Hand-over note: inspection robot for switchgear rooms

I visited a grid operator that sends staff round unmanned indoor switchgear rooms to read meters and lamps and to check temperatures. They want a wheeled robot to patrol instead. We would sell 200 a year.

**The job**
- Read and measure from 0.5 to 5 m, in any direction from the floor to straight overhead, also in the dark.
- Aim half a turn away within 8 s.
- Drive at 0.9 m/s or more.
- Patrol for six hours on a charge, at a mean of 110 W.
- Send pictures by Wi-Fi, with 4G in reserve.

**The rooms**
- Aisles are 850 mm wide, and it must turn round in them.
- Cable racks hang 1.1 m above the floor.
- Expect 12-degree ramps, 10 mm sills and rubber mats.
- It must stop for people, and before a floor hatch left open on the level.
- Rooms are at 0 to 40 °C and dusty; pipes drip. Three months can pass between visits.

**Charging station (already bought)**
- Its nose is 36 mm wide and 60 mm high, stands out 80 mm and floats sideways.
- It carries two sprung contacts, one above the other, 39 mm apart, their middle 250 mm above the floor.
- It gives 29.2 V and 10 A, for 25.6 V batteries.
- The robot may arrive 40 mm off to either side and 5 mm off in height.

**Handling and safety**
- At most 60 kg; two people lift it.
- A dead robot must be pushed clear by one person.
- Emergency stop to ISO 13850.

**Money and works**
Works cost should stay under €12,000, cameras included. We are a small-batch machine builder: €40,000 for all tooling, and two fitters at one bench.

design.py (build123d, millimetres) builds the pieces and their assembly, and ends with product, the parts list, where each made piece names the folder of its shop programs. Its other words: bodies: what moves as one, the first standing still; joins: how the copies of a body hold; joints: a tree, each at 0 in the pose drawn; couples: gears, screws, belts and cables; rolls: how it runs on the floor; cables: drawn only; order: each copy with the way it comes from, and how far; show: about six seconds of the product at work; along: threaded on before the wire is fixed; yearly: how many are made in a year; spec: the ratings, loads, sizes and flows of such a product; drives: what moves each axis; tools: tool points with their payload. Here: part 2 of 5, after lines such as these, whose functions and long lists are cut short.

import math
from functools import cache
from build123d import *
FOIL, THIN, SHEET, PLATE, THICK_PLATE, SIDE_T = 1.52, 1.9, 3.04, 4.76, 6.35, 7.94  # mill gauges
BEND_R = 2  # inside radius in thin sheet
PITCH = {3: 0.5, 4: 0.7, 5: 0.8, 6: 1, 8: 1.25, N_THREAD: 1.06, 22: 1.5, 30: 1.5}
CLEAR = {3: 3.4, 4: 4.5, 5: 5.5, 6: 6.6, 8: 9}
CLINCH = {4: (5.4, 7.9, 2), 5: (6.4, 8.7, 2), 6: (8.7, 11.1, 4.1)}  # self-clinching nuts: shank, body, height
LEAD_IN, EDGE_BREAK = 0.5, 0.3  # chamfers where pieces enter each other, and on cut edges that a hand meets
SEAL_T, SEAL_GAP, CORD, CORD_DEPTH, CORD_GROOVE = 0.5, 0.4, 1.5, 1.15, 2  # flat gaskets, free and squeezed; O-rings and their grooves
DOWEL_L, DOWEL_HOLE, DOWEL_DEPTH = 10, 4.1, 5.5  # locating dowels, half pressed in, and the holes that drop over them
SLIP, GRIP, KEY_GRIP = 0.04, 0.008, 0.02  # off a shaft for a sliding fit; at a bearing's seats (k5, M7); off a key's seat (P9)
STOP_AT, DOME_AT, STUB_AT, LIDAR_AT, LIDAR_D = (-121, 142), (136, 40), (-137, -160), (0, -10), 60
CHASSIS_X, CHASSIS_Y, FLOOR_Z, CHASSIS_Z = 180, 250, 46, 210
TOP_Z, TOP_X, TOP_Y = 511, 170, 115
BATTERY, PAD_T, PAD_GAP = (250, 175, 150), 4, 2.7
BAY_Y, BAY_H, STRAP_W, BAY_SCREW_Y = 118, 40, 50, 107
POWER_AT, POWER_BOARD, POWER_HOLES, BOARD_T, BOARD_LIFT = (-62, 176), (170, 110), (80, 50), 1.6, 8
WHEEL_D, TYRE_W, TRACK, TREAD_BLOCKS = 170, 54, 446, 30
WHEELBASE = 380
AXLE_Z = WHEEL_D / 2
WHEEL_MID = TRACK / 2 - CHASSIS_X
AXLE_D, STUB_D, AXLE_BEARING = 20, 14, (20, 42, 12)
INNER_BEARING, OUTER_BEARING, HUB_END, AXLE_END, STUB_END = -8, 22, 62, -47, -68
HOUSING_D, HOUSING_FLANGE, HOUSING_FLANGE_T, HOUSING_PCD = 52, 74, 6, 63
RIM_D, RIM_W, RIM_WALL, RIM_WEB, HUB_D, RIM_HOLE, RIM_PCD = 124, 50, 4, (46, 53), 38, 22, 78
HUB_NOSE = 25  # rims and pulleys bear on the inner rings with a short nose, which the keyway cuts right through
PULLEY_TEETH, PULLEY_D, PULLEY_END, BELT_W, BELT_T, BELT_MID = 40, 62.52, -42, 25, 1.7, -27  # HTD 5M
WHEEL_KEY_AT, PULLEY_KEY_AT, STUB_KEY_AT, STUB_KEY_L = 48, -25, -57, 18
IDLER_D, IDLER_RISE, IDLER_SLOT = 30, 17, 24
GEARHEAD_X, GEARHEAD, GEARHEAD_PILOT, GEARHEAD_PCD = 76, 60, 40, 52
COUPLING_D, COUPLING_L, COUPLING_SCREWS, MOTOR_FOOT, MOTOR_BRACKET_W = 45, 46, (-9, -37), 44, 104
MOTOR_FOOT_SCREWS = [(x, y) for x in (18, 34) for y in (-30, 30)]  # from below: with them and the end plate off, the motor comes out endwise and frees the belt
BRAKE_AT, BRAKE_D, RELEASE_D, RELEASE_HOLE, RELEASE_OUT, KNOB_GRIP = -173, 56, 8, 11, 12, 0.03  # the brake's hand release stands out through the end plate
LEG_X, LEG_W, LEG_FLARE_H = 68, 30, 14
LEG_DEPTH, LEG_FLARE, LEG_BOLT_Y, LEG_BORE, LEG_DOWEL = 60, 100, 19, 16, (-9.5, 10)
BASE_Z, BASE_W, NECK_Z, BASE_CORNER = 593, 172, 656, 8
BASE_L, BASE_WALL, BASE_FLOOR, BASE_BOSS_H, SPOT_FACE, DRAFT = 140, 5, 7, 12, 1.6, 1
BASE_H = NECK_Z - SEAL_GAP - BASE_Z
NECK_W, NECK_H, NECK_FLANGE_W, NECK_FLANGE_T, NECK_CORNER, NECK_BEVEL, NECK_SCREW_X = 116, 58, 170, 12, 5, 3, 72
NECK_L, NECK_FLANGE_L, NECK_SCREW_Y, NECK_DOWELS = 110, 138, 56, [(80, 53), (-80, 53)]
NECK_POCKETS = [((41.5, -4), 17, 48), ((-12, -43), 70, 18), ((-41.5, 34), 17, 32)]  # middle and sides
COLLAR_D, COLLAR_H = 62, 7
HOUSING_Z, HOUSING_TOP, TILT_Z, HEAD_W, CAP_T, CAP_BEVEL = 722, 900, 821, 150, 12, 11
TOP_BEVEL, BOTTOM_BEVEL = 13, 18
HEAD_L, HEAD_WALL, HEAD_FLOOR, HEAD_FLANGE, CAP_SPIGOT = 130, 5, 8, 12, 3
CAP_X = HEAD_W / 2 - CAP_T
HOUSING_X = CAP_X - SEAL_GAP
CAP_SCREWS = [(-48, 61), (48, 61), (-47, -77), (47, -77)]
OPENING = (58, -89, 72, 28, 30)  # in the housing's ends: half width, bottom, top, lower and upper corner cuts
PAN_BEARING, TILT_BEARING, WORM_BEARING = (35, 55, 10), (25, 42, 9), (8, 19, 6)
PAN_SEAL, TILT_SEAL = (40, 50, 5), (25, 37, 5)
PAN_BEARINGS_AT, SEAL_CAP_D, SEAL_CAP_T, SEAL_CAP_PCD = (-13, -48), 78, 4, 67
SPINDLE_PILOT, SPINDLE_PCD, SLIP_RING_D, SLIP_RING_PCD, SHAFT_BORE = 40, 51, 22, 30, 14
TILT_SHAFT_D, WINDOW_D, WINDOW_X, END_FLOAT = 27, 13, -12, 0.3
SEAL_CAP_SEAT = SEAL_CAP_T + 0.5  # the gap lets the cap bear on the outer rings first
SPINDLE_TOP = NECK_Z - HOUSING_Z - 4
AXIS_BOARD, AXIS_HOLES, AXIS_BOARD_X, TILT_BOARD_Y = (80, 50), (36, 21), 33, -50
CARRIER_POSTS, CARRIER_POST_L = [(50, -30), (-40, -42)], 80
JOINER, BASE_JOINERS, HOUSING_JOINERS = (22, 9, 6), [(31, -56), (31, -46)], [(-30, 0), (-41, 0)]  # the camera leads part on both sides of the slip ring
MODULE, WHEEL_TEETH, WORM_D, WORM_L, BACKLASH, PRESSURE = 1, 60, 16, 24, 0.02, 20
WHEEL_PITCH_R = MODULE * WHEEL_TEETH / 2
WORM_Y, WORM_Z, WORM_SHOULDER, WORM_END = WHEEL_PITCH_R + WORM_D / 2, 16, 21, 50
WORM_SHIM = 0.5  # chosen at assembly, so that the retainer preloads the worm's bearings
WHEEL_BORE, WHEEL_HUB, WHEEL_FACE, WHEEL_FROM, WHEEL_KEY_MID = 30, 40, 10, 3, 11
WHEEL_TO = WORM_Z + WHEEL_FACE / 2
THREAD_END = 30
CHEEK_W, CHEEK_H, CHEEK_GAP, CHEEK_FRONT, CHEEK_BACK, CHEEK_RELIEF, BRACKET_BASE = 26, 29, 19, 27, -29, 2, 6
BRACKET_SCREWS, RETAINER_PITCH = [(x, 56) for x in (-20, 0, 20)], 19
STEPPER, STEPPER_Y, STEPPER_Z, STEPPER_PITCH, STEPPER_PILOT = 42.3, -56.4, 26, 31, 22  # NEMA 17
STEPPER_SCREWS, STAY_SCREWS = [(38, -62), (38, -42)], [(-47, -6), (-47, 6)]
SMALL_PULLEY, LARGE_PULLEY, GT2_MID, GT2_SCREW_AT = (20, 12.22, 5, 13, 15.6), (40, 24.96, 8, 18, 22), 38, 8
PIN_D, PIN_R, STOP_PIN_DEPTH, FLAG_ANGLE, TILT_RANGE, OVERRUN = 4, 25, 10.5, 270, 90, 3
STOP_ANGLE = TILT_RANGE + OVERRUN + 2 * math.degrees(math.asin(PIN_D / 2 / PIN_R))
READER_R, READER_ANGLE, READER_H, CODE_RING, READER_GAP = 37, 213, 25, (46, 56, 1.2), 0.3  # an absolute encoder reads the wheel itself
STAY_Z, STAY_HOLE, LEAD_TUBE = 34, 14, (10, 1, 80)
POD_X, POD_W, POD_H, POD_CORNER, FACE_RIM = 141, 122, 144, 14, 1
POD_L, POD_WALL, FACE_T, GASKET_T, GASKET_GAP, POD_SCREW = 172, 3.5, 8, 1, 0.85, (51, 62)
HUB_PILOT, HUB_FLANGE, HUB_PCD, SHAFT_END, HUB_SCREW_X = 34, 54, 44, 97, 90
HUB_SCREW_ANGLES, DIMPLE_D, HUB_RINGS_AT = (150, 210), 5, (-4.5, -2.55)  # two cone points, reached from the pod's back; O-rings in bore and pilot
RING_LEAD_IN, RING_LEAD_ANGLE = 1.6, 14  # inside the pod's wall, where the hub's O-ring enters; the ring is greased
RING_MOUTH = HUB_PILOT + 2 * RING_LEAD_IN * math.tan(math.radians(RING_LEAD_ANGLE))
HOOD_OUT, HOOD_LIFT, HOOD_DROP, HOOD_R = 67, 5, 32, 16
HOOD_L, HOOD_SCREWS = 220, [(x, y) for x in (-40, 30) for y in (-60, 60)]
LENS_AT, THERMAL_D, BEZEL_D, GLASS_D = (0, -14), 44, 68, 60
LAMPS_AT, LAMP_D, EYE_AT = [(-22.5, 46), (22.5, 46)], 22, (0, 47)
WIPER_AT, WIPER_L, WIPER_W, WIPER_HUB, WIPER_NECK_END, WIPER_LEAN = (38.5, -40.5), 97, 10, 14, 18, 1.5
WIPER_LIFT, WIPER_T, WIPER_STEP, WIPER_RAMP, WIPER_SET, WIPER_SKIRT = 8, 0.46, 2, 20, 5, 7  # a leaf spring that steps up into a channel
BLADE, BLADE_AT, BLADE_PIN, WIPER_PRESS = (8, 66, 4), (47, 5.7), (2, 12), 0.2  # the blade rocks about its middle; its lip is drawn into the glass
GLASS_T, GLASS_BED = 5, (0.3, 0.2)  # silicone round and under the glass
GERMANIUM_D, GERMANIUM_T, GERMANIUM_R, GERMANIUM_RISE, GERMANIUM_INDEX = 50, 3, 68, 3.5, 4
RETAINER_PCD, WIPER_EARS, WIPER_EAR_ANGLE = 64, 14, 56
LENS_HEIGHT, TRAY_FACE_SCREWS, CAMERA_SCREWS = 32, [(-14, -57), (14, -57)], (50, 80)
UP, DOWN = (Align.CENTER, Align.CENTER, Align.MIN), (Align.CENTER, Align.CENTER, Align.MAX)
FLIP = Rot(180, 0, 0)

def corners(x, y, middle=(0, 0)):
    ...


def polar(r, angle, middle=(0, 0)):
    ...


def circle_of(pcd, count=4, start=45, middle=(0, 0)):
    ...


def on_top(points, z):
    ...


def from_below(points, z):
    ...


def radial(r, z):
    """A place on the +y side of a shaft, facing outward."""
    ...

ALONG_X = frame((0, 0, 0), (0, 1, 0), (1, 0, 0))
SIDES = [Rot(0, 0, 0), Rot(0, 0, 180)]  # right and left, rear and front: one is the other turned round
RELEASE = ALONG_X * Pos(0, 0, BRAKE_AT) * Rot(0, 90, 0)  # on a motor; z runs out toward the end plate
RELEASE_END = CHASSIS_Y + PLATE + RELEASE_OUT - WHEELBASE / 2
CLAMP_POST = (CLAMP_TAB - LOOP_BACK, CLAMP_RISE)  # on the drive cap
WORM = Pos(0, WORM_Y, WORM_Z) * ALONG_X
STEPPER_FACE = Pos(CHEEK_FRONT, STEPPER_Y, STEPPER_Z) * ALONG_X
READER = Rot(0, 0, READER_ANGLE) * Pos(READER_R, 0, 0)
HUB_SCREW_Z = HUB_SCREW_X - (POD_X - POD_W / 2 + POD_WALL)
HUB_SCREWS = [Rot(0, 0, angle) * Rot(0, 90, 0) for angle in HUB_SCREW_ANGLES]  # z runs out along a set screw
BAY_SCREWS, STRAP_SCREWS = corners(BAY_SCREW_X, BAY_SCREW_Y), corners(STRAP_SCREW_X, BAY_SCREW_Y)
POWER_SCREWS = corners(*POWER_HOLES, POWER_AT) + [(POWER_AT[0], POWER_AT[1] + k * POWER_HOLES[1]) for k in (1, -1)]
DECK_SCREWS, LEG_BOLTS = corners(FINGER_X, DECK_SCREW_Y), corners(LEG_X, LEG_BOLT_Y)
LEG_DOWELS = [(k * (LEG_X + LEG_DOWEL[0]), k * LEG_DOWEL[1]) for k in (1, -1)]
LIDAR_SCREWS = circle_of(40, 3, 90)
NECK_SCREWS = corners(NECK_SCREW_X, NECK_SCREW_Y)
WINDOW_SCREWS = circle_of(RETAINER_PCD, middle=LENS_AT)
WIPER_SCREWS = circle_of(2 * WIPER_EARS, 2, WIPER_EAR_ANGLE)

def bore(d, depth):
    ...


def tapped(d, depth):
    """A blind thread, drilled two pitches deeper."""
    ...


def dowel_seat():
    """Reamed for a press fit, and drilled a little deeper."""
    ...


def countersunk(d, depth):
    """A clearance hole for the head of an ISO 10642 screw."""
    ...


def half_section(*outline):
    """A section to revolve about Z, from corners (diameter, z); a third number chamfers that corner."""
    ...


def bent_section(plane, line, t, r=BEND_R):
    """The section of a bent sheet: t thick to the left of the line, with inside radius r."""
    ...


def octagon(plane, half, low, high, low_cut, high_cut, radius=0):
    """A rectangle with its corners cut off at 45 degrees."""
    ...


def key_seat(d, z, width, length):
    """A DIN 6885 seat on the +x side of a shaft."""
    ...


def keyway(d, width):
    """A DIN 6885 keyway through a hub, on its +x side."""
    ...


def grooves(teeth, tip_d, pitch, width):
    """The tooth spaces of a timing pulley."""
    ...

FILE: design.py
def make_battery_strap():
    half, high = BATTERY[1] / 2 + 1, BATTERY[2] + 2 * PAD_GAP
    with BuildPart() as strap:
        line = [(-BAY_Y, 0), (-half, 0), (-half, high), (half, high), (half, 0), (BAY_Y, 0)]
        extrude(bent_section(Plane.YZ, line, FOIL), amount=STRAP_W / 2, both=True)
        with Locations(*on_top(STRAP_SCREWS, FOIL)):
            bore(CLEAR[4], FOIL)
    return strap.part


def make_battery_pad():
    with BuildPart() as pad:
        with BuildSketch():
            RectangleRounded(STRAP_W, BATTERY[1] - 15, 4)
        extrude(amount=PAD_T)
    return pad.part


# ================================================================ wheel drive
def axle_outline(driven):
    seat, slide = AXLE_D + GRIP, AXLE_D - SLIP
    inner, outer = INNER_BEARING + AXLE_BEARING[2], OUTER_BEARING + AXLE_BEARING[2]
    stub = [(0, STUB_END), (STUB_D - SLIP, STUB_END, LEAD_IN), (STUB_D - SLIP, AXLE_END)] if driven else [(0, AXLE_END)]
    return [*stub, (slide, AXLE_END, LEAD_IN),
            (slide, INNER_BEARING - 1), (seat, INNER_BEARING), (seat, inner), (25, inner), (25, OUTER_BEARING), (seat, OUTER_BEARING),
            (seat, outer), (slide, outer + 1), (slide, HUB_END - 1, LEAD_IN), (0, HUB_END - 1)]


def axle(driven):
    with BuildPart() as shaft:
        revolve(half_section(*axle_outline(driven)), Axis.Z)
        for z in (WHEEL_KEY_AT, PULLEY_KEY_AT):
            key_seat(AXLE_D, z, 6, 20)
        if driven:
            key_seat(STUB_D, STUB_KEY_AT, 5, STUB_KEY_L)
        with Locations((0, 0, HUB_END - 1)):
            tapped(8, 15)
    return shaft.part


def make_drive_axle():
    return axle(True)


def make_idle_axle():
    return axle(False)


def make_axle_housing():
    seat, lip, groove = AXLE_BEARING[1] - GRIP, INNER_BEARING - 2, OUTER_BEARING + AXLE_BEARING[2] + 0.15  # DIN 472 groove
    with BuildPart() as housing:
        revolve(half_section((37, lip), (HOUSING_D, lip, 1), (HOUSING_D, 0), (HOUSING_FLANGE, 0), (HOUSING_FLANGE, HOUSING_FLANGE_T, LEAD_IN),
                             (HOUSING_D, HOUSING_FLANGE_T), (HOUSING_D, groove + 5, LEAD_IN), (seat, groove + 5, 1), (seat, groove + 1.85),
                             (44.5, groove + 1.85), (44.5, groove), (seat, groove), (seat, INNER_BEARING), (37, INNER_BEARING)), Axis.Z)
        with Locations(*on_top(circle_of(HOUSING_PCD), HOUSING_FLANGE_T)):
            bore(CLEAR[5], HOUSING_FLANGE_T)
    return housing.part


def make_wheel_rim():
    inner, outer, nose, well = WHEEL_MID - RIM_W / 2, WHEEL_MID + RIM_W / 2, OUTER_BEARING + AXLE_BEARING[2], RIM_D - 2 * RIM_WALL
    with BuildPart() as rim:
        revolve(half_section((AXLE_D, nose, LEAD_IN), (HUB_NOSE, nose), (HUB_NOSE, nose + 2), (30, nose + 2), (30, nose + 7), (HUB_D, nose + 7), (HUB_D, RIM_WEB[0]),
                             (well, RIM_WEB[0]), (well, inner), (RIM_D, inner, 1), (RIM_D, outer, 1), (well, outer), (well, RIM_WEB[1]),
                             (HUB_D, RIM_WEB[1]), (HUB_D, HUB_END), (AXLE_D, HUB_END)), Axis.Z)
        with Locations(*on_top(circle_of(RIM_PCD, 6, 30), RIM_WEB[1])):
            bore(RIM_HOLE, RIM_WEB[1] - RIM_WEB[0])
        keyway(AXLE_D, 6)
    return rim.part


def make_tyre():
    with BuildPart() as tyre:
        with BuildSketch(Plane.XZ) as section:
            with Locations((RIM_D / 2, 0)):
                Rectangle((WHEEL_D - RIM_D) / 2, TYRE_W, align=(Align.MIN, Align.CENTER))
            fillet(section.vertices().group_by(Axis.X)[-1], 8)
            with Locations((WHEEL_D / 2, 7), (WHEEL_D / 2, -7)):
                Rectangle(8, 3, mode=Mode.SUBTRACT)
        revolve(axis=Axis.Z)
        for k, start in ((1, 0), (-1, 180 / TREAD_BLOCKS)):
            with Locations((0, 0, k * (TYRE_W / 2 - 7))), PolarLocations(WHEEL_D / 2, TREAD_BLOCKS, start):
                Box(10, 5, 26, mode=Mode.SUBTRACT)
    return tyre.part


def wheel_pulley(cheek):
    with BuildPart() as pulley:
        near, far = BELT_MID + BELT_W / 2 + 1, BELT_MID - BELT_W / 2 - 1
        revolve(half_section((AXLE_D, PULLEY_END), (cheek, PULLEY_END), (cheek, far), (PULLEY_D, far), (PULLEY_D, near), (cheek, near), (cheek, near + 1.5),
                             (HUB_NOSE, near + 1.5), (HUB_NOSE, INNER_BEARING), (AXLE_D, INNER_BEARING, LEAD_IN)), Axis.Z)
        with Locations((0, 0, BELT_MID)):
            grooves(PULLEY_TEETH, PULLEY_D, 5, BELT_W + 2)
        keyway(AXLE_D, 6)
        with Locations(radial(PULLEY_D / 2, BELT_MID)):
            bore(5, PULLEY_D / 2)
    return pulley.part


def make_drive_pulley():
    return wheel_pulley(68)


def make_idle_pulley():
    """Without flanges, so that the endless belt slides on."""
    return wheel_pulley(50)


def make_drive_belt():  # the back of the belt only, without its teeth
    wheel, idler, half = (WHEELBASE / 2, 0), (0, IDLER_RISE), WHEELBASE / 2
    leaves = math.degrees(math.atan2(IDLER_RISE, -half) - math.acos((PULLEY_D / 2 + BELT_T + IDLER_D / 2) / math.hypot(half, IDLER_RISE)))
    with BuildPart() as belt:
        with BuildSketch():
            for out, mode in ((BELT_T, Mode.ADD), (0, Mode.SUBTRACT)):
                big, small = PULLEY_D / 2 + out, IDLER_D / 2 + BELT_T - out
                with BuildLine():
                    Line((0, -big), (half, -big))
                    ThreePointArc((half, -big), (half + big, 0), polar(big, leaves, wheel))
                    Line(polar(big, leaves, wheel), polar(-small, leaves, idler))
                    RadiusArc(polar(-small, leaves, idler), (0, IDLER_RISE - small), small)
                    mirror(about=Plane.YZ)
                make_face(mode=mode)
        extrude(amount=BELT_W / 2, both=True)
    return belt.part


def make_idler_stud():
    near, far = BELT_MID + 14.2, BELT_MID - 14.2
    with BuildPart() as stud:
        revolve(half_section((0, far - 3), (16, far - 3), (16, far), (10, far), (10, near), (18, near), (18, -SIDE_T), (8, -SIDE_T), (8, 13, LEAD_IN), (0, 13)), Axis.Z)
    return stud.part


def make_motor_bracket():
    foot = FLOOR_Z - AXLE_Z
    with BuildPart() as bracket:
        extrude(bent_section(Plane.XZ, [(0, GEARHEAD / 2 + 4), (0, foot), (MOTOR_FOOT, foot)], SHEET, 3.2), amount=MOTOR_BRACKET_W / 2, both=True)
        with Locations(ALONG_X * Pos(0, 0, SHEET)):  # motor and axle stand within 0.7 of one line, which the Oldham coupling takes up
            bore(GEARHEAD_PILOT + 0.2, SHEET)
            with Locations(*circle_of(GEARHEAD_PCD)):
                bore(CLEAR[5], SHEET)
        with Locations(*on_top(MOTOR_FOOT_SCREWS, foot + SHEET)):
            bore(CLINCH[5][0], SHEET)
    return bracket.part


def make_gearmotor():
    """Gearhead, brushless motor, brake and encoder in line, with a socket on top."""
    with BuildPart() as unit:
        extrude(octagon(Plane.XY, GEARHEAD / 2, -GEARHEAD / 2, GEARHEAD / 2, 4, 4), amount=-14)
        Cylinder(GEARHEAD / 2 - 0.5, 76, align=DOWN)
        extrude(octagon(Plane.XY.offset(-62), GEARHEAD / 2, -GEARHEAD / 2, GEARHEAD / 2, 6, 6), amount=-98)
        Cylinder(BRAKE_D / 2, 186, align=DOWN)
        Cylinder(22, 200, align=DOWN)
        Cylinder(GEARHEAD_PILOT / 2, 3, align=UP)
        with Locations((0, GEARHEAD / 2 + 5, -140)):
            Box(20, 10, 30)
        with Locations((0, 0, 3)):
            bore(STUB_D + 0.1, 23)
        with Locations(*circle_of(GEARHEAD_PCD)):
            bore(5, 11)
        with Locations(ALONG_X.inverse() * RELEASE * Pos(0, 0, BRAKE_D / 2 + 12)):
            Cylinder(8, 16, align=DOWN)
            bore(RELEASE_D + 0.1, 20)
    return unit.part


def make_brake_release():
    """A quarter turn lifts the brake's armature, and the robot can be pushed."""
    with BuildPart() as stem:
        revolve(half_section((0, BRAKE_D / 2 - 8), (RELEASE_D, BRAKE_D / 2 - 8), (RELEASE_D, RELEASE_END, LEAD_IN), (0, RELEASE_END)), Axis.Z)
        with Locations((RELEASE_D / 2, 0, RELEASE_END)):
            Box(2, RELEASE_D, 10, align=DOWN, mode=Mode.SUBTRACT)
    return stem.part


def make_release_knob():
    with BuildPart() as knob:
        with Locations((0, 0, RELEASE_END - 10)):
            Cylinder(8, 14, align=UP)
        with BuildSketch(Plane.XY.offset(RELEASE_END - 8)):
            SlotOverall(32, 6)
        extrude(amount=14)
        with BuildSketch(Plane.XY.offset(RELEASE_END)):
            Circle((RELEASE_D - KNOB_GRIP) / 2)
            with Locations((RELEASE_D / 2, 0)):
                Rectangle(2, RELEASE_D, mode=Mode.SUBTRACT)
        extrude(amount=-10, mode=Mode.SUBTRACT)
    return knob.part


def make_gearmotor_shaft():
    with BuildPart() as shaft:
        revolve(half_section((0, -20), (STUB_D - SLIP, -20), (STUB_D - SLIP, 32, LEAD_IN), (0, 32)), Axis.Z)
        with BuildSketch(Plane.YZ):
            with Locations((0, 21)):
                SlotOverall(18, 5, rotation=90)
        extrude(amount=STUB_D / 2 + 2)
    return shaft.part


def make_coupling():  # both hubs and their sliding disc as one solid
    with BuildPart() as coupling:
        revolve(half_section((STUB_D, 0, LEAD_IN), (COUPLING_D, 0, 1), (COUPLING_D, -17), (COUPLING_D - 3, -17), (COUPLING_D - 3, 17 - COUPLING_L),
                             (COUPLING_D, 17 - COUPLING_L), (COUPLING_D, -COUPLING_L, 1), (STUB_D, -COUPLING_L, LEAD_IN)), Axis.Z)
        keyway(STUB_D, 5)
        with Locations(*[radial(COUPLING_D / 2, z) for z in COUPLING_SCREWS]):
            bore(5, COUPLING_D / 2)
    return coupling.part


# ================================================================ bridge and head castings
def make_bridge_leg():
    high = BASE_Z - TOP_Z
    with BuildPart() as leg:
        with BuildSketch(Plane.YZ) as side:
            right = [(LEG_DEPTH / 2, 0), (LEG_DEPTH / 2, high - LEG_FLARE_H), (LEG_FLARE / 2, high - 3), (LEG_FLARE / 2, high)]
            Polygon(*right, *[(-y, z) for y, z in right[::-1]], align=None)
            fillet(side.vertices().group_by(Axis.Y)[1], 8)
        extrude(amount=LEG_W / 2, both=True)
        with Locations((0, 0, high)):  # bolts and the head's harness pass inside
            bore(LEG_BORE, high)
            with Locations((0, LEG_BOLT_Y), (0, -LEG_BOLT_Y)):
                bore(CLEAR[6], high)
        with Locations(Pos(*LEG_DOWEL, high), Pos(*LEG_DOWEL, 0) * FLIP):
            dowel_seat()
    return leg.part


def base_room(z):
    """The inside of the head base at height z, drafted, with a boss in each corner."""
    shrink = (BASE_H - z) * math.tan(math.radians(1.5 * DRAFT))
    half_x, half_y = BASE_W / 2 - BASE_WALL - shrink, BASE_L / 2 - BASE_WALL - shrink
    boss_x, boss_y = NECK_SCREW_X - 7 - shrink, NECK_SCREW_Y - 7 - shrink
    with BuildSketch(Plane.XY.offset(z)) as room:
        Rectangle(2 * half_x, 2 * boss_y)
        Rectangle(2 * boss_x, 2 * half_y)
        fillet(room.vertices(), 6)
    return room.sketch


def base_casting(stock=0):
    """The outside of the head base as cast, with stock on its rim and its underside."""
    slope = math.tan(math.radians(DRAFT))
    with BuildPart() as casting:
        loft([octagon(Plane.XY.offset(z), BASE_W / 2 - (BASE_H - z) * slope, (BASE_H - z) * slope - BASE_L / 2, BASE_L / 2 - (BASE_H - z) * slope,
                      BASE_CORNER, BASE_CORNER, 4) for z in (-stock, BASE_H + 2.5 * stock)])
    return casting.part


def base_core(stock=0, above=0):
    """The room in the head base, with four bosses for the pan board"""
    with BuildPart() as core:
        loft([base_room(BASE_FLOOR), base_room(BASE_H + above)])
        with Locations(*on_top(corners(*AXIS_HOLES[::-1], (AXIS_BOARD_X, 0)), BASE_FLOOR)):
            Cylinder(3.8, BASE_BOSS_H - BASE_FLOOR + stock, align=UP, mode=Mode.SUBTRACT)
        fillet(core.edges().group_by(Axis.Z)[0], 2.5)
    return core.part


def make_head_base():
    with BuildPart() as base:
        add(base_casting())
        add(base_core(), mode=Mode.SUBTRACT)
        with Locations(*on_top(NECK_SCREWS, BASE_H)):
            tapped(6, 14)
        with Locations(*on_top(corners(*AXIS_HOLES[::-1], (AXIS_BOARD_X, 0)), BASE_BOSS_H)):
            tapped(3, 5.5)
        with Locations(*on_top(LEG_BOLTS, BASE_FLOOR + 1)):
            bore(13, SPOT_FACE + 1)
            bore(CLEAR[6], BASE_FLOOR + 1)
        with Locations((LEG_X, 0, BASE_FLOOR + 1)):
            bore(LEG_BORE, BASE_FLOOR + 1)
        with Locations(*from_below(LEG_DOWELS, 0)):
            bore(DOWEL_HOLE, DOWEL_DEPTH)
        with Locations(*on_top(NECK_DOWELS, BASE_H)):
            dowel_seat()
    return base.part


def make_neck_gasket():
    with BuildPart() as gasket:
        with BuildSketch():
            add(octagon(Plane.XY, NECK_FLANGE_W / 2, -NECK_FLANGE_L / 2, NECK_FLANGE_L / 2, BASE_CORNER, BASE_CORNER))
            add(Pos(0, 0, -BASE_H) * base_room(BASE_H), mode=Mode.SUBTRACT)
            with Locations(*NECK_SCREWS):
                Circle(CLEAR[6] / 2, mode=Mode.SUBTRACT)
            with Locations(*NECK_DOWELS):
                Circle(CLEAR[4] / 2, mode=Mode.SUBTRACT)
        extrude(amount=SEAL_T)
    return gasket.part


def drive_holes():
    """The threads that carry a worm drive: its bracket, its stepper and its encoder's reader."""
    with Locations(*BRACKET_SCREWS):
        tapped(4, 7.2)
    with Locations(*STEPPER_SCREWS, *[READER * Pos(0, k * 5, 0) for k in (1, -1)]):
        tapped(3, 6)


def make_neck():
    seat = PAN_BEARING[1] - GRIP
    with BuildPart() as neck:
        extrude(octagon(Plane.XY, NECK_FLANGE_L / 2, -NECK_FLANGE_W / 2, NECK_FLANGE_W / 2, BASE_CORNER, BASE_CORNER), amount=-NECK_FLANGE_T)
        chamfer(neck.edges().group_by(Axis.Z)[0], NECK_BEVEL)
        extrude(octagon(Plane.XY, NECK_L / 2, -NECK_W / 2, NECK_W / 2, NECK_CORNER, NECK_CORNER), amount=-NECK_H)
        chamfer(neck.edges().group_by(Axis.Z)[0], NECK_BEVEL)
        revolve(half_section((0, 0), (48, 0), (48, PAN_BEARINGS_AT[0] + PAN_BEARING[2]), (seat, PAN_BEARINGS_AT[0] + PAN_BEARING[2]),
                             (seat, SEAL_CAP_SEAT - NECK_H, LEAD_IN), (SEAL_CAP_D + 0.4, SEAL_CAP_SEAT - NECK_H), (SEAL_CAP_D + 0.4, -NECK_H), (0, -NECK_H)),
                Axis.Z, mode=Mode.SUBTRACT)
        with BuildSketch():
            for middle, length, width in NECK_POCKETS:
                with Locations(middle):
                    RectangleRounded(length, width, 8)
        extrude(amount=-40, mode=Mode.SUBTRACT)
        with Locations(*[(y, x) for x, y in NECK_SCREWS]):
            bore(CLEAR[6], NECK_FLANGE_T)
        with Locations(*[(y, x) for x, y in NECK_DOWELS]):
            bore(DOWEL_HOLE, DOWEL_DEPTH)
        with Locations(*from_below(circle_of(SEAL_CAP_PCD), SEAL_CAP_SEAT - NECK_H)):
            tapped(3, 7)
        with Locations(*STAY_SCREWS):
            tapped(3, 6)
        drive_holes()
    return neck.part


def head_outline(plane, inset=0):
    """The tilt housing seen from its side, about the tilt axis."""
    cut = inset * (2 - math.sqrt(2))
    return octagon(plane, HEAD_L / 2 - inset, HOUSING_Z - TILT_Z + inset, HOUSING_TOP - TILT_Z - inset, BOTTOM_BEVEL - cut, TOP_BEVEL - cut)


def head_opening(plane, inset=0):
    half, low, high, low_cut, high_cut = OPENING
    cut = inset * (2 - math.sqrt(2))
    return octagon(plane, half - inset, low + inset, high - inset, low_cut - cut, high_cut - cut, 9 - inset)


def head_room():
    """The cored room between the housing's end flanges."""
    with BuildPart() as room:
        extrude(octagon(Plane.YZ, HEAD_L / 2 - HEAD_WALL, HOUSING_Z - TILT_Z + HEAD_FLOOR, HOUSING_TOP - TILT_Z - HEAD_WALL, BOTTOM_BEVEL - 5, TOP_BEVEL - 2, 8),
                amount=HOUSING_X - HEAD_FLANGE, both=True)
        fillet(room.edges().group_by(Axis.X)[0] + room.edges().group_by(Axis.X)[-1], 2)
    return room.part


def make_tilt_housing():
    floor = HOUSING_Z - TILT_Z
    with BuildPart() as housing:
        extrude(head_outline(Plane.YZ), amount=HOUSING_X, both=True)
        add(head_room(), mode=Mode.SUBTRACT)
        extrude(head_opening(Plane.YZ), amount=HOUSING_X, both=True, mode=Mode.SUBTRACT)
        with Locations(*[side * ALONG_X * Pos(y, z, HOUSING_X) for side in SIDES for y, z in CAP_SCREWS]):
            bore(4, HEAD_FLANGE)
        with Locations(*from_below([(0, 0)], floor)):
            bore(SPINDLE_PILOT, HEAD_FLOOR)
            with Locations(*circle_of(SPINDLE_PCD, 6, 30)):
                bore(4, HEAD_FLOOR)
    return housing.part


def side_cap():
    """A bevelled cap that carries a tilt bearing and its seal, located in the housing by a spigot."""
    outer, seat = -CAP_SPIGOT - CAP_T, TILT_BEARING[1] - GRIP
    with BuildPart() as cap:
        extrude(head_outline(Plane.XY.offset(-CAP_SPIGOT)), amount=-CAP_T)
        chamfer(cap.edges().group_by(Axis.Z)[0], CAP_BEVEL)
        extrude(head_opening(Plane.XY, 0.05), amount=-CAP_SPIGOT)
        chamfer(cap.edges().group_by(Axis.Z)[-1], LEAD_IN)
        revolve(half_section((0, 0), (seat + 1, 0), (seat, -LEAD_IN), (seat, -TILT_BEARING[2]), (TILT_SEAL[1], -TILT_BEARING[2]),
                             (TILT_SEAL[1], outer), (0, outer)), Axis.Z, mode=Mode.SUBTRACT)
        with Locations(*from_below(CAP_SCREWS, outer)):
            bore(7.6, 4.5)
            bore(CLEAR[4], CAP_T)
    return cap.part


def make_drive_cap():
    with BuildPart() as cap:
        add(side_cap())
        drive_holes()
        with Locations(*[polar(PIN_R, FLAG_ANGLE + k * STOP_ANGLE) for k in (1, -1)]):
            bore(PIN_D - 0.02, STOP_PIN_DEPTH + 0.5)
        with Locations(CLAMP_POST, *CARRIER_POSTS):
            tapped(4, 7.5)
    return cap.part


def make_idle_cap():
    return side_cap()


def make_cap_gasket():
    with BuildPart() as gasket:
        with BuildSketch():
            add(head_outline(Plane.XY))
            add(head_opening(Plane.XY), mode=Mode.SUBTRACT)
            with Locations(*CAP_SCREWS):
                Circle(CLEAR[4] / 2, mode=Mode.SUBTRACT)
        extrude(amount=SEAL_T)
    return gasket.part


def make_board_carrier():
    (x0, y0), (x1, y1) = CARRIER_POSTS
    with BuildPart() as carrier:
        with BuildSketch():
            with Locations((0, TILT_BOARD_Y)):
                RectangleRounded(AXIS_BOARD[0] + 2, AXIS_BOARD[1] + 2, 5)
            SlotCenterPoint(((x0 + x1) / 2, (y0 + y1) / 2), (x0, y0), 11)
        extrude(amount=SHEET)
        for places, d in ((CARRIER_POSTS, CLEAR[4]), (corners(*AXIS_HOLES, (0, TILT_BOARD_Y)), 3)):
            with Locations(*on_top(places, SHEET)):
                bore(d, SHEET)
    return carrier.part


# ================================================================ pan and tilt drives
def wheel_seat():
    """What both head shafts share: the worm wheel's seat, a relief and the locknut's thread."""
    relief = WHEEL_TO - 2.5
    return [(WHEEL_BORE - SLIP, relief), (27.6, relief), (27.6, relief + 3.15), (WHEEL_BORE, relief + 3.15), (WHEEL_BORE, THREAD_END, 1)]


def spindle_outline():
    collar, shoulder, seat = NECK_Z - HOUSING_Z, PAN_BEARINGS_AT[1], PAN_BEARING[0] + GRIP
    step = PAN_BEARINGS_AT[0] + PAN_BEARING[2] - 1
    return [(SLIP_RING_D + 0.5, SPINDLE_TOP), (SPINDLE_PILOT - SLIP, SPINDLE_TOP, LEAD_IN), (SPINDLE_PILOT - SLIP, collar), (COLLAR_D, collar),
            (COLLAR_D, collar + COLLAR_H, LEAD_IN), (PAN_SEAL[0], collar + COLLAR_H), (PAN_SEAL[0], shoulder, LEAD_IN), (seat, shoulder), (seat, step, LEAD_IN),
            (WHEEL_BORE - SLIP, step), *wheel_seat(), (SHAFT_BORE, THREAD_END), (SHAFT_BORE, SPINDLE_TOP + 28), (SLIP_RING_D + 0.5, SPINDLE_TOP + 28)]


def make_pan_spindle():
    with BuildPart() as spindle:
        revolve(half_section(*spindle_outline()), Axis.Z)
        key_seat(WHEEL_BORE, WHEEL_KEY_MID, 6, 12)
        with Locations(*on_top(circle_of(SPINDLE_PCD, 6, 0), NECK_Z - HOUSING_Z + COLLAR_H)):
            bore(8, 4.2)
            bore(CLEAR[4], COLLAR_H)
        with Locations(*from_below(circle_of(SLIP_RING_PCD, 3, 0), SPINDLE_TOP)):
            tapped(3, 5)
    return spindle.part


TILT_MID = CAP_X - CAP_SPIGOT  # from the drive cap's face to the pan axis
SHAFT_R = (TILT_BEARING[0] - SLIP) / 2
DIMPLES = [Pos(0, 0, TILT_MID + k * HUB_SCREW_X) * at * Pos(0, 0, SHAFT_R) for k in (1, -1) for at in HUB_SCREWS]  # they fix both pods' aim


def tilt_shaft_outline():
    seat, slide, width = TILT_BEARING[0] + GRIP, TILT_BEARING[0] - SLIP, TILT_BEARING[2]
    near, far, shoulder = TILT_MID - SHAFT_END, TILT_MID + SHAFT_END, 2 * TILT_MID - END_FLOAT
    return [(SHAFT_BORE, near), (slide, near, 1), (slide, -width - 8), (seat, -width - 7), (seat, 0), (29, 0), (29, 1), (36, 1), (36, WHEEL_FROM),
            (WHEEL_BORE - SLIP, WHEEL_FROM), *wheel_seat(), (TILT_SHAFT_D, THREAD_END), (TILT_SHAFT_D, shoulder), (seat, shoulder), (seat, shoulder + width + 7),
            (slide, shoulder + width + 8), (slide, far, 1), (SHAFT_BORE, far)]


def make_tilt_shaft():
    with BuildPart() as shaft:
        revolve(half_section(*tilt_shaft_outline()), Axis.Z)
        key_seat(WHEEL_BORE, WHEEL_KEY_MID, 6, 12)
        with Locations(*DIMPLES):
            bore(2, 3)
            Cone(0, DIMPLE_D / 2, DIMPLE_D / 2, align=DOWN, mode=Mode.SUBTRACT)
        with Locations(Pos(0, 0, TILT_MID - WINDOW_X) * Rot(0, 90, 0)):  # the pods' leads enter here
            Cylinder(WINDOW_D / 2, 20, align=UP, mode=Mode.SUBTRACT)
    return shaft.part


def ring(inside, outside, length, edge=0):
    with BuildPart() as part:
        Cylinder(outside / 2, length, align=UP)
        Cylinder(inside / 2, length, align=UP, mode=Mode.SUBTRACT)
        if edge:
            chamfer(part.edges().filter_by(GeomType.CIRCLE), edge)
    return part.part


PAN_SPACER_L = PAN_BEARINGS_AT[0] - PAN_BEARINGS_AT[1] - PAN_BEARING[2]

def make_outer_spacer():
    return ring(50, PAN_BEARING[1] - 0.2, PAN_SPACER_L, LEAD_IN)


def make_inner_spacer():
    return ring(PAN_BEARING[0] + 0.2, 40, PAN_SPACER_L, LEAD_IN)


def make_pan_collar():
    return ring(WHEEL_BORE + 0.2, WHEEL_HUB, WHEEL_FROM - PAN_BEARINGS_AT[0] - PAN_BEARING[2], LEAD_IN)


def make_seal_cap():
    deep = NECK_H + PAN_BEARINGS_AT[1]
    with BuildPart() as cap:
        revolve(half_section((PAN_SEAL[1], 0, LEAD_IN), (SEAL_CAP_D, 0), (SEAL_CAP_D, -SEAL_CAP_T), (PAN_BEARING[1] - 0.06, -SEAL_CAP_T),
                             (PAN_BEARING[1] - 0.06, -deep, LEAD_IN), (47, -deep), (47, -PAN_SEAL[2]), (PAN_SEAL[1], -PAN_SEAL[2])), Axis.Z)
        with Locations(*circle_of(SEAL_CAP_PCD)):
            countersunk(3, SEAL_CAP_T)
    return cap.part


def flank_angle(u, r, side):
    """How far round the wheel a hob like the worm cuts, at radius r and at u from the wheel's middle plane."""
    reach = []
    for k in range(101):
        rho = WORM_D / 2 + (1.25 - 0.025 * k) * MODULE
        out = WORM_Y - math.sqrt(rho ** 2 - u ** 2)
        along = MODULE / 2 * math.asin(u / rho) + side * (math.pi * MODULE / 4 + BACKLASH / 2 + (WORM_D / 2 - rho) * math.tan(math.radians(PRESSURE)))
        if out <= r + 1e-9:
            run = math.sqrt(max(0, r ** 2 - out ** 2))
            reach += [side * (math.atan2(x, out) - (x - along) / WHEEL_PITCH_R) for x in (run, -run)]
    return side * math.degrees(max(reach))


def tooth_space(u):
    root = WORM_Y - math.sqrt((WORM_D / 2 + 1.25 * MODULE) ** 2 - u ** 2)
    radii = [root + 0.15, (root + WHEEL_PITCH_R) / 2 + MODULE, WHEEL_PITCH_R + 1.7 * MODULE]
    with BuildSketch(Plane.XY.offset(WORM_Z + u)) as space:
        with BuildLine():
            up, down = ([polar(r, flank_angle(u, r, side)) for r in radii] for side in (-1, 1))
            ThreePointArc(*up)
            ThreePointArc(*down)
            Line(up[0], down[0])
            Line(up[2], down[2])
        make_face()
    return space.sketch


def make_worm_wheel():
    """Throated, so that it meets the worm along lines."""
    teeth_from, outside = WHEEL_TO - WHEEL_FACE, 2 * WHEEL_PITCH_R + 3 * MODULE
    with BuildPart() as space:
        loft([tooth_space(k * (WHEEL_FACE + 0.4) / 4) for k in range(-2, 3)])
    with BuildPart() as wheel:
        revolve(half_section((WHEEL_BORE, WHEEL_FROM, LEAD_IN), (WHEEL_HUB, WHEEL_FROM), (WHEEL_HUB, teeth_from), (outside, teeth_from), (outside, WHEEL_TO),
                             (WHEEL_BORE, WHEEL_TO)), Axis.Z)
        with Locations((0, 0, WORM_Z)):
            Torus(WORM_Y, WORM_D / 2 - MODULE, mode=Mode.SUBTRACT)
        with PolarLocations(0, WHEEL_TEETH, 180 / WHEEL_TEETH):
            add(space.part, mode=Mode.SUBTRACT)
        keyway(WHEEL_BORE, 6)
        with Locations((*polar(PIN_R, FLAG_ANGLE), WHEEL_TO)):
            bore(PIN_D - 0.02, WHEEL_FACE)
    return wheel.part


WORM_LEAD, WORM_TIP, WORM_ROOT = math.pi * MODULE, WORM_D + 2 * MODULE, WORM_D - 2.5 * MODULE
WORM_GROOVE = WORM_LEAD / 2 + BACKLASH - 2.5 * MODULE * math.tan(math.radians(PRESSURE))  # its width at the root


def worm_outline():
    seat, half, far = WORM_BEARING[0] + GRIP, WORM_L / 2, WORM_SHOULDER + WORM_BEARING[2]
    return [(0, -far), (seat, -far, LEAD_IN), (seat, -WORM_SHOULDER), (11, -WORM_SHOULDER), (11, -half), (WORM_TIP, -half, 2), (WORM_TIP, half, 2), (11, half),
            (11, WORM_SHOULDER), (seat, WORM_SHOULDER), (seat, far), (WORM_BEARING[0] - SLIP, far + 1), (WORM_BEARING[0] - SLIP, WORM_END, LEAD_IN), (0, WORM_END)]


def make_worm():
    mouth = WORM_GROOVE / 2 + (WORM_TIP + 0.4 - WORM_ROOT) / 2 * math.tan(math.radians(PRESSURE))
    groove = half_section((WORM_ROOT, -WORM_GROOVE / 2), (WORM_TIP + 0.4, -mouth), (WORM_TIP + 0.4, mouth), (WORM_ROOT, WORM_GROOVE / 2))
    with BuildPart() as turn:
        sweep(groove, path=Edge.make_helix(WORM_LEAD, WORM_LEAD, WORM_D / 2), is_frenet=True)
    with BuildPart() as worm:
        revolve(half_section(*worm_outline()), Axis.Z)
        for k in range(-5, 5):
            with Locations(Pos(0, 0, k * WORM_LEAD) * Rot(0, 0, 180)):
                add(turn.part, mode=Mode.SUBTRACT)
        with Locations((0, WORM_BEARING[0] / 2, GT2_MID + GT2_SCREW_AT)):  # flat for the pulley's set screw
            Box(8, 1, 7, mode=Mode.SUBTRACT)
    return worm.part


def make_worm_bracket():
    near, far, length = WORM_Y - CHEEK_W / 2, BRACKET_SCREWS[0][1] + 6, CHEEK_FRONT - CHEEK_BACK
    with BuildPart() as bracket:
        with BuildSketch():
            with Locations((CHEEK_BACK, near)):
                Rectangle(length, far - near, align=Align.MIN)
            with Locations((0, near - 4)):  # the wheel's flag pin passes here
                RectangleRounded(2 * CHEEK_GAP, 16, 3.5, mode=Mode.SUBTRACT)
            with Locations(*BRACKET_SCREWS):  # slots set the backlash
                SlotCenterToCenter(1, CLEAR[4], rotation=90, mode=Mode.SUBTRACT)
        extrude(amount=BRACKET_BASE)
        with BuildSketch() as cheeks:
            for start, end in ((CHEEK_BACK, -CHEEK_GAP), (CHEEK_GAP, CHEEK_FRONT)):
                with Locations((start, near)):
                    Rectangle(end - start, CHEEK_W, align=Align.MIN)
            chamfer(cheeks.vertices().group_by(Axis.Y)[0].sort_by(Axis.X)[1:3], CHEEK_RELIEF)  # the wheel's teeth pass these corners
        extrude(amount=CHEEK_H)
        with Locations(WORM * Pos(0, 0, CHEEK_FRONT)):
            bore(WORM_BEARING[1] - GRIP, CHEEK_FRONT + WORM_SHOULDER + WORM_BEARING[2] + WORM_SHIM)
            bore(15, length)
            Cone((WORM_BEARING[1] - GRIP) / 2, (WORM_BEARING[1] - GRIP) / 2 + 0.3, 0.3, align=DOWN, mode=Mode.SUBTRACT)
            with Locations(*corners(RETAINER_PITCH / 2, RETAINER_PITCH / 2)):
                tapped(3, 5)
    return bracket.part


def make_worm_retainer():
    with BuildPart() as retainer:
        with BuildSketch():
            RectangleRounded(CHEEK_W + 2, CHEEK_W + 2, 3)
            Circle(7.5, mode=Mode.SUBTRACT)
            with Locations(*corners(RETAINER_PITCH / 2, RETAINER_PITCH / 2)):
                Circle(CLEAR[3] / 2, mode=Mode.SUBTRACT)
        extrude(amount=THIN)
    return retainer.part


def make_stepper_bracket():
    toe, half = CHEEK_FRONT + 18, STEPPER / 2 + 0.5
    with BuildPart() as bracket:
        extrude(bent_section(Plane.XZ.offset(-STEPPER_Y), [(CHEEK_FRONT, STEPPER_Z + half), (CHEEK_FRONT, 0), (toe, 0)], THIN), amount=half, both=True)
        chamfer(bracket.edges().filter_by(Axis.Z).group_by(Axis.X)[-1].sort_by(Axis.Y)[0], 10)
        with Locations(STEPPER_FACE * Pos(0, 0, THIN)):
            bore(STEPPER_PILOT + 0.3, THIN)
            with Locations(*corners(STEPPER_PITCH / 2, STEPPER_PITCH / 2)):
                bore(CLEAR[3], THIN)
        with BuildSketch():  # slots set the belt
            with Locations(*STEPPER_SCREWS):
                SlotCenterToCenter(3, CLEAR[3], rotation=90)
        extrude(amount=THIN, mode=Mode.SUBTRACT)
    return bracket.part


def make_stepper():
    with BuildPart() as motor:
        extrude(octagon(Plane.XY, STEPPER / 2, -STEPPER / 2, STEPPER / 2, 4, 4), amount=-40)
        Cylinder(19, 55, align=DOWN)
        Cylinder(STEPPER_PILOT / 2, 1.8, align=UP)
        with Locations((0, 0, -55)):
            Box(18, 7, 3, align=DOWN)
        with Locations((0, 0, 2)):
            bore(5.1, 14)
        with Locations(*corners(STEPPER_PITCH / 2, STEPPER_PITCH / 2)):
            bore(3, 5.5)
    return motor.part


def make_stepper_shaft():
    with BuildPart() as shaft:
        revolve(half_section((0, -12), (4.98, -12), (4.98, 24, LEAD_IN), (0, 24)), Axis.Z)
        with Locations((0, 2.5, 17)):
            Box(6, 1, 16, mode=Mode.SUBTRACT)
    return shaft.part


def gt2_pulley(teeth, tips, hole, hub, cheek):
    with BuildPart() as pulley:
        revolve(half_section((hole, -4.5, 0.3), (cheek, -4.5), (cheek, -3.5), (tips, -3.5), (tips, 3.5), (cheek, 3.5), (cheek, 4.5),
                             (hub, 4.5), (hub, 11.5), (hole, 11.5)), Axis.Z)
        grooves(teeth, tips, 2, 7)
        with Locations(radial(hub / 2, GT2_SCREW_AT)):
            bore(3, hub / 2)
    return pulley.part


def make_head_belt():  # the back of the belt only, without its teeth
    motor = (STEPPER_Y - WORM_Y, STEPPER_Z - WORM_Z)
    toward = math.degrees(math.atan2(motor[1], motor[0]))
    spread = math.degrees(math.acos((LARGE_PULLEY[1] - SMALL_PULLEY[1]) / 2 / math.hypot(*motor)))
    with BuildPart() as belt:
        with BuildSketch():
            for out, mode in ((0.65, Mode.ADD), (0, Mode.SUBTRACT)):
                big, small = LARGE_PULLEY[1] / 2 + out, SMALL_PULLEY[1] / 2 + out
                with BuildLine():
                    ThreePointArc(polar(big, toward + spread), polar(-big, toward), polar(big, toward - spread))
                    ThreePointArc(polar(small, toward + spread, motor), polar(small, toward, motor), polar(small, toward - spread, motor))
                    for k in (1, -1):
                        Line(polar(big, toward + k * spread), polar(small, toward + k * spread, motor))
                make_face(mode=mode)
        extrude(amount=3, both=True)
    return belt.part


def make_encoder_reader():
    """Stands beside the worm wheel, and reaches over its code ring."""
    under = WHEEL_TO + CODE_RING[2] + READER_GAP
    with BuildPart() as reader:
        Box(9, 17, READER_H, align=UP)
        with Locations((0, 0, under)):
            Box(READER_R - CODE_RING[0] / 2 - 1, 12, READER_H - under, align=(Align.MAX, Align.CENTER, Align.MIN))
        with Locations((0, 5, READER_H), (0, -5, READER_H)):
            bore(CLEAR[3], READER_H)
    return reader.part


def make_lead_joiner():
    with BuildPart() as joiner:
        Box(*JOINER, align=UP)
        chamfer(joiner.edges().group_by(Axis.Z)[-1], LEAD_IN)
    return joiner.part


def make_slip_ring():
    with BuildPart() as capsule:
        revolve(half_section((0, -6), (14, -6), (14, -2.4), (38, -2.4), (38, 0), (SLIP_RING_D, 0), (SLIP_RING_D, 26), (8, 26), (8, 16), (0, 16)), Axis.Z)
        with Locations(*circle_of(SLIP_RING_PCD, 3, 0)):
            bore(CLEAR[3], 2.4)
    return capsule.part


def make_slip_ring_rotor():
    with BuildPart() as rotor:
        Cylinder(3.95, 20, align=UP)
    return rotor.part


def make_lead_tube():
    d, wall, length = LEAD_TUBE
    return ring(d - 2 * wall, d, length)


def make_slip_ring_stay():
    """Holds the lead tube, and with it the slip ring's rotor, still; a grommet lets them float."""
    with BuildPart() as stay:
        extrude(bent_section(Plane.XZ, [(-53, 0), (-36, 0), (-36, STAY_Z), (11, STAY_Z)], FOIL), amount=11, both=True)
        with Locations(*on_top(STAY_SCREWS, FOIL)):
            bore(CLEAR[3], FOIL)
        with Locations((0, 0, STAY_Z + FOIL)):
            bore(STAY_HOLE, FOIL)
    return stay.part


def board(size, holes):
    with BuildPart() as laminate:
        Box(*size, BOARD_T, align=UP)
        with Locations(*on_top(holes, BOARD_T)):
            bore(3.2, BOARD_T)
    return laminate.part


def make_axis_board():
    return board(AXIS_BOARD, corners(*AXIS_HOLES))


def make_power_board():
    return board(POWER_BOARD, [(x - POWER_AT[0], y - POWER_AT[1]) for x, y in POWER_SCREWS])


# ================================================================ pods
def pod_room(plane):
    """The inside of the pod's extrusion, with a screw port in each corner"""
    with BuildSketch(plane) as room:
        Rectangle(POD_W - 2 * POD_WALL, POD_H - 2 * POD_WALL)
        with Locations(*corners(POD_SCREW[0] + 5.5, POD_SCREW[1] + 5.5)):
            RectangleRounded(20, 20, 4.5, mode=Mode.SUBTRACT)
        fillet([v for v in room.vertices() if abs(v.X) > POD_W / 2 - POD_WALL - 0.1 or abs(v.Y) > POD_H / 2 - POD_WALL - 0.1], 2)
    return room.sketch


def make_pod_tube():
    with BuildPart() as tube:
        with BuildSketch(Plane.XZ):
            RectangleRounded(POD_W, POD_H, POD_CORNER)
            add(pod_room(Plane.XY), mode=Mode.SUBTRACT)
            with Locations(*corners(*POD_SCREW)):
                Circle((4 - PITCH[4]) / 2, mode=Mode.SUBTRACT)
        extrude(amount=POD_L / 2, both=True)
        with Locations(*[Pos(x, k * POD_L / 2, z) * Rot(-k * 90, 0, 0) for k in (1, -1) for x, z in corners(*POD_SCREW)]):
            bore(4, 13)
        with Locations(Pos(-POD_W / 2, 0, 0) * Rot(0, -90, 0)):
            bore(HUB_PILOT, POD_WALL)
            with Locations((0, 0, -POD_WALL)):
                Cone(RING_MOUTH / 2, HUB_PILOT / 2, RING_LEAD_IN, align=UP, mode=Mode.SUBTRACT)
            with Locations(*circle_of(HUB_PCD, start=0)):
                countersunk(4, POD_WALL)
        with Locations(*on_top(HOOD_SCREWS, POD_H / 2)):
            bore(3, POD_WALL)
    return tube.part


def o_ring_groove(d, floor, z):
    """The corners of a groove from diameter d to its floor, in rising z."""
    return [(d, z - CORD_GROOVE / 2), (floor, z - CORD_GROOVE / 2), (floor, z + CORD_GROOVE / 2), (d, z + CORD_GROOVE / 2)]


def make_pod_hub():
    nose, floor, shaft, pilot = -POD_WALL - 4, SHAFT_END - HUB_SCREW_X + HUB_SCREW_Z, TILT_BEARING[0], HUB_PILOT - 0.1
    with BuildPart() as hub:
        revolve(half_section((shaft, nose, LEAD_IN), (pilot, nose, LEAD_IN), *o_ring_groove(pilot, HUB_PILOT - 2 * CORD_DEPTH, HUB_RINGS_AT[1]), (pilot, 0),
                             (HUB_FLANGE, 0), (HUB_FLANGE, floor + 2, 1), (18, floor + 2, 1), (18, floor), (shaft, floor),
                             *o_ring_groove(shaft, shaft + 2 * CORD_DEPTH, HUB_RINGS_AT[0])[::-1]), Axis.Z)
        with Locations(*from_below(circle_of(HUB_PCD, start=0), 0)):
            tapped(4, 10)
        with Locations(*[Pos(0, 0, HUB_SCREW_Z) * at * Pos(0, 0, HUB_FLANGE / 2) for at in HUB_SCREWS]):
            bore(6, HUB_FLANGE / 2)
    return hub.part


def make_hood():
    top = POD_H / 2 + HOOD_LIFT
    with BuildPart() as hood:
        extrude(bent_section(Plane.XZ, [(1 - POD_W / 2, top), (HOOD_OUT - FOIL, top), (HOOD_OUT - FOIL, HOOD_DROP)], FOIL, HOOD_R), amount=HOOD_L / 2, both=True)
        fillet(hood.edges().filter_by(Axis.Z).group_by(Axis.X)[0] + hood.edges().filter_by(Axis.X).group_by(Axis.Z)[0], 8)
        with Locations(*on_top(HOOD_SCREWS, top + FOIL)):
            bore(CLEAR[3], FOIL)
    return hood.part


def pod_end(thickness, rim=FACE_RIM):
    with BuildPart() as plate:
        with BuildSketch():
            RectangleRounded(POD_W - 2 * rim, POD_H - 2 * rim, POD_CORNER - rim)
            with Locations(*corners(*POD_SCREW)):
                Circle(CLEAR[4] / 2, mode=Mode.SUBTRACT)
        extrude(amount=thickness)
    return plate.part


def make_rear_cap():  # stiff enough to squeeze its gasket between the corners
    return pod_end(THICK_PLATE, 0)


def make_pod_gasket():
    with BuildPart() as gasket:
        add(pod_end(GASKET_T))
        extrude(pod_room(Plane.XY), amount=GASKET_T, mode=Mode.SUBTRACT)
    return gasket.part


def faceplate():
    with BuildPart() as plate:
        add(pod_end(-FACE_T))
        chamfer(plate.faces().sort_by(Axis.Z)[-1].outer_wire().edges(), 1)
        with Locations(*corners(*POD_SCREW)):
            countersunk(4, FACE_T)
        with Locations(*from_below(TRAY_FACE_SCREWS, -FACE_T)):
            tapped(3, 5)
    return plate.part


def make_thermal_faceplate():
    with BuildPart() as plate:
        add(faceplate())
        with Locations(LENS_AT):
            bore(THERMAL_D, FACE_T)
            Cone(THERMAL_D / 2, THERMAL_D / 2 + 1, 1, align=DOWN, mode=Mode.SUBTRACT)
        with Locations(*from_below([LENS_AT], -FACE_T)):
            bore(GERMANIUM_D + 1, 4.2)
        with Locations(*from_below(WINDOW_SCREWS, -FACE_T)):
            tapped(3, 5)
        with Locations(EYE_AT):
            bore(8, FACE_T)
    return plate.part


def make_camera_faceplate():
    with BuildPart() as plate:
        add(faceplate())
        with Locations(LENS_AT):
            bore(BEZEL_D, 6.5)
            bore(GLASS_D - 2, FACE_T)
        with Locations(*LAMPS_AT):
            bore(LAMP_D, FACE_T)
        with Locations(Pos(*WIPER_AT, -FACE_T)):
            with Locations(FLIP):
                bore(10, FACE_T)
                bore(13.5, 1.2)
            with Locations(*from_below(WIPER_SCREWS, 0)):
                tapped(3, 5)
    return plate.part


def make_window_bezel():
    seat, floor = GLASS_D + 2 * GLASS_BED[0], -GLASS_T - GLASS_BED[1]
    with BuildPart() as bezel:
        revolve(half_section((seat, 0), (BEZEL_D - 0.1, 0), (BEZEL_D - 0.1, -6.5, LEAD_IN), (GLASS_D - 10, -6.5), (GLASS_D - 10, floor), (seat, floor)), Axis.Z)
    return bezel.part


def make_window_retainer():
    with BuildPart() as retainer:
        with BuildSketch():
            Circle(GERMANIUM_D / 2 + 4)
            for angle in (45, 135):
                SlotCenterToCenter(RETAINER_PCD, 10, rotation=angle)
            Circle(THERMAL_D / 2, mode=Mode.SUBTRACT)
            with Locations(*circle_of(RETAINER_PCD)):
                Circle(CLEAR[3] / 2, mode=Mode.SUBTRACT)
        extrude(amount=-2)
    return retainer.part


def make_camera_tray():
    top = LENS_AT[1] - LENS_HEIGHT
    with BuildPart() as tray:
        extrude(bent_section(Plane.YZ, [(top, -95), (top, 0), (top - 17, 0)], THIN), amount=22, both=True)
        with Locations(*TRAY_FACE_SCREWS):
            bore(CLEAR[3], THIN)
        with BuildSketch(Plane.XZ.offset(-top)):  # slots set the camera against its window
            with Locations(*[(0, -back) for back in CAMERA_SCREWS]):
                SlotCenterToCenter(4, CLEAR[3], rotation=90)
        extrude(amount=THIN, mode=Mode.SUBTRACT)
    return tray.part


def make_wiper_arm():
    """Its neck is the spring, set to press the blade on with 1.5 N; its channel carries the blade's pin."""
    web, neck, knee = WIPER_LIFT + WIPER_STEP, WIPER_W - 2 * (BEND_R + WIPER_T), WIPER_HUB / 2 + 1
    line = [(0, WIPER_LIFT), (knee, WIPER_LIFT), (knee + WIPER_STEP / math.tan(math.radians(WIPER_RAMP)), web), (WIPER_NECK_END, web)]
    top, half = web + WIPER_T, WIPER_W / 2
    with BuildPart() as arm:
        extrude(bent_section(Plane.YZ, line, WIPER_T), amount=neck / 2, both=True)
        extrude(bent_section(Plane.XZ.offset(-WIPER_L), [(half, top - WIPER_SKIRT), (half, top), (-half, top), (-half, top - WIPER_SKIRT)], WIPER_T),
                amount=WIPER_L - WIPER_NECK_END)
        with Locations((0, 0, WIPER_LIFT)):
            Cylinder(WIPER_HUB / 2, WIPER_T, align=UP)
        with BuildSketch(Plane.XY.offset(WIPER_LIFT)):  # two flats take the torque
            Circle(3.1)
            Rectangle(4.4, 8, mode=Mode.INTERSECT)
        extrude(amount=WIPER_T, mode=Mode.SUBTRACT)
        with Locations(Pos(half, *BLADE_AT) * Rot(0, 90, 0)):
            bore(BLADE_PIN[0] + 0.2, WIPER_W)
    return arm.part


def make_blade_carrier():
    with BuildPart() as carrier:
        Box(*BLADE)
        with Locations(Pos(BLADE[0] / 2, 0, 0) * Rot(0, 90, 0)):
            bore(BLADE_PIN[0] - 0.02, BLADE[0])
    return carrier.part


def make_wiper_blade():
    back, lip = -BLADE[2] / 2, -BLADE_AT[1] - WIPER_PRESS
    right = [(2.5, back), (2.5, back - 1), (1, back - 1.6), (0.3, back - 2.4), (0.3, lip)]
    with BuildPart() as blade:
        with BuildSketch(Plane.XZ):
            Polygon(*[(-x, z) for x, z in right], *right[::-1], align=None)
        extrude(amount=BLADE[1] / 2, both=True)
    return blade.part


# ================================================================ bought units
def solid_of_revolution(*outline):
    with BuildPart() as part:
        revolve(half_section(*outline), Axis.Z)
    return part.part


def make_wiper_drive():
    with BuildPart() as drive:
        with BuildSketch():
            SlotCenterToCenter(2 * WIPER_EARS, 8, rotation=WIPER_EAR_ANGLE)
            with Locations(*WIPER_SCREWS):
                Circle(CLEAR[3] / 2, mode=Mode.SUBTRACT)
        extrude(amount=-2)
        Cylinder(10, 48, align=DOWN)
        Cylinder(4.95, FACE_T, align=UP)
        with Locations((0, 0, FACE_T)):
            bore(6.1, FACE_T + 6)
    return drive.part


def make_wiper_shaft():
    flats, tip = WIPER_LIFT + 0.4, WIPER_LIFT + 5.4
    with BuildPart() as shaft:
        revolve(half_section((0, -FACE_T - 6), (6, -FACE_T - 6), (6, 1), (9.5, 1), (9.5, WIPER_LIFT), (6, WIPER_LIFT), (6, flats), (4, flats), (4, tip, 0.4), (0, tip)), Axis.Z)
        with Locations((3.1, 0, WIPER_LIFT), (-3.1, 0, WIPER_LIFT)):
            Box(2, 8, 2, align=UP, mode=Mode.SUBTRACT)
    return shaft.part


def camera_foot():
    with Locations(*[Pos(0, -LENS_HEIGHT, -back) * Rot(90, 0, 0) for back in CAMERA_SCREWS]):
        bore(3, 6)


def make_zoom_camera():
    with BuildPart() as camera:
        with Locations((0, -LENS_HEIGHT, -10)):
            Box(50, 60, 88, align=(Align.CENTER, Align.MIN, Align.MAX))
        revolve(half_section((0, -10), (46, -10), (46, -2), (40, -2), (38, -5), (0, -3)), Axis.Z)
        with Locations((0, 10, -98)):
            Box(22, 8, 5, align=DOWN)
        camera_foot()
    return camera.part


def make_thermal_camera():
    with BuildPart() as camera:
        revolve(half_section((0, -45), (36, -45), (36, -28), (42, -28), (42, -5), (36, -5), (34, -8), (0, -6)), Axis.Z)
        with Locations((0, -LENS_HEIGHT, -42)):
            Box(44, 54, 44, align=(Align.CENTER, Align.MIN, Align.MAX))
        with Locations((0, 0, -86)):
            Box(38, 38, 8, align=DOWN)
            with Locations((0, 10, -8)):
                Box(18, 6, 5, align=DOWN)
        camera_foot()
    return camera.part


def make_thermal_window():
    """A dome without power: the hollow back undoes the front, so the camera focuses as it does in free air."""
    back = GERMANIUM_R - GERMANIUM_T * (1 - 1 / GERMANIUM_INDEX)
    outer, inner = (math.sqrt(r ** 2 - (r - GERMANIUM_RISE) ** 2) for r in (GERMANIUM_R, back))
    with BuildPart() as window:
        with BuildSketch(Plane.XZ):
            with BuildLine():
                Polyline((inner, 0), (GERMANIUM_D / 2, 0), (GERMANIUM_D / 2, GERMANIUM_T), (outer, GERMANIUM_T))
                RadiusArc((outer, GERMANIUM_T), (0, GERMANIUM_RISE + GERMANIUM_T), -GERMANIUM_R)
                Line((0, GERMANIUM_RISE + GERMANIUM_T), (0, GERMANIUM_RISE))
                RadiusArc((0, GERMANIUM_RISE), (inner, 0), back)
            make_face()
        revolve(axis=Axis.Z)
    return window.part


def make_camera_window():
    with BuildPart() as window:
        Cylinder(GLASS_D / 2, GLASS_T, align=DOWN)
        chamfer(window.edges().filter_by(GeomType.CIRCLE), 0.4)
    return window.part


def make_lamp():
    return solid_of_revolution((0, -20), (LAMP_D + 4, -20), (LAMP_D + 4, -FACE_T), (LAMP_D - 0.1, -FACE_T), (LAMP_D - 0.1, -0.3),
                               (LAMP_D - 3, -0.3), (8, -4), (6, -2), (0, -1.5))


def make_light_sensor():
    return solid_of_revolution((0, -16), (8, -16), (8, 0), (11, 0), (11, 1.5, 0.4), (5, 1.5), (5, 0.5), (0, 0.5))


def make_lidar():
    with BuildPart() as lidar:
        revolve(half_section((0, 0), (LIDAR_D, 0), (LIDAR_D, 14), (58, 15), (51, 64), (0, 64)), Axis.Z)
        fillet(lidar.edges().group_by(Axis.Z)[-1], 6)
        with Locations(*from_below(LIDAR_SCREWS, 0)):
            bore(3, 6)
    return lidar.part


def make_ranger():
    return solid_of_revolution((0, -34), (22, -34), (22, 0), (36, 0), (36, 3, 1), (28, 3), (27, 1.5), (0, 1.5))
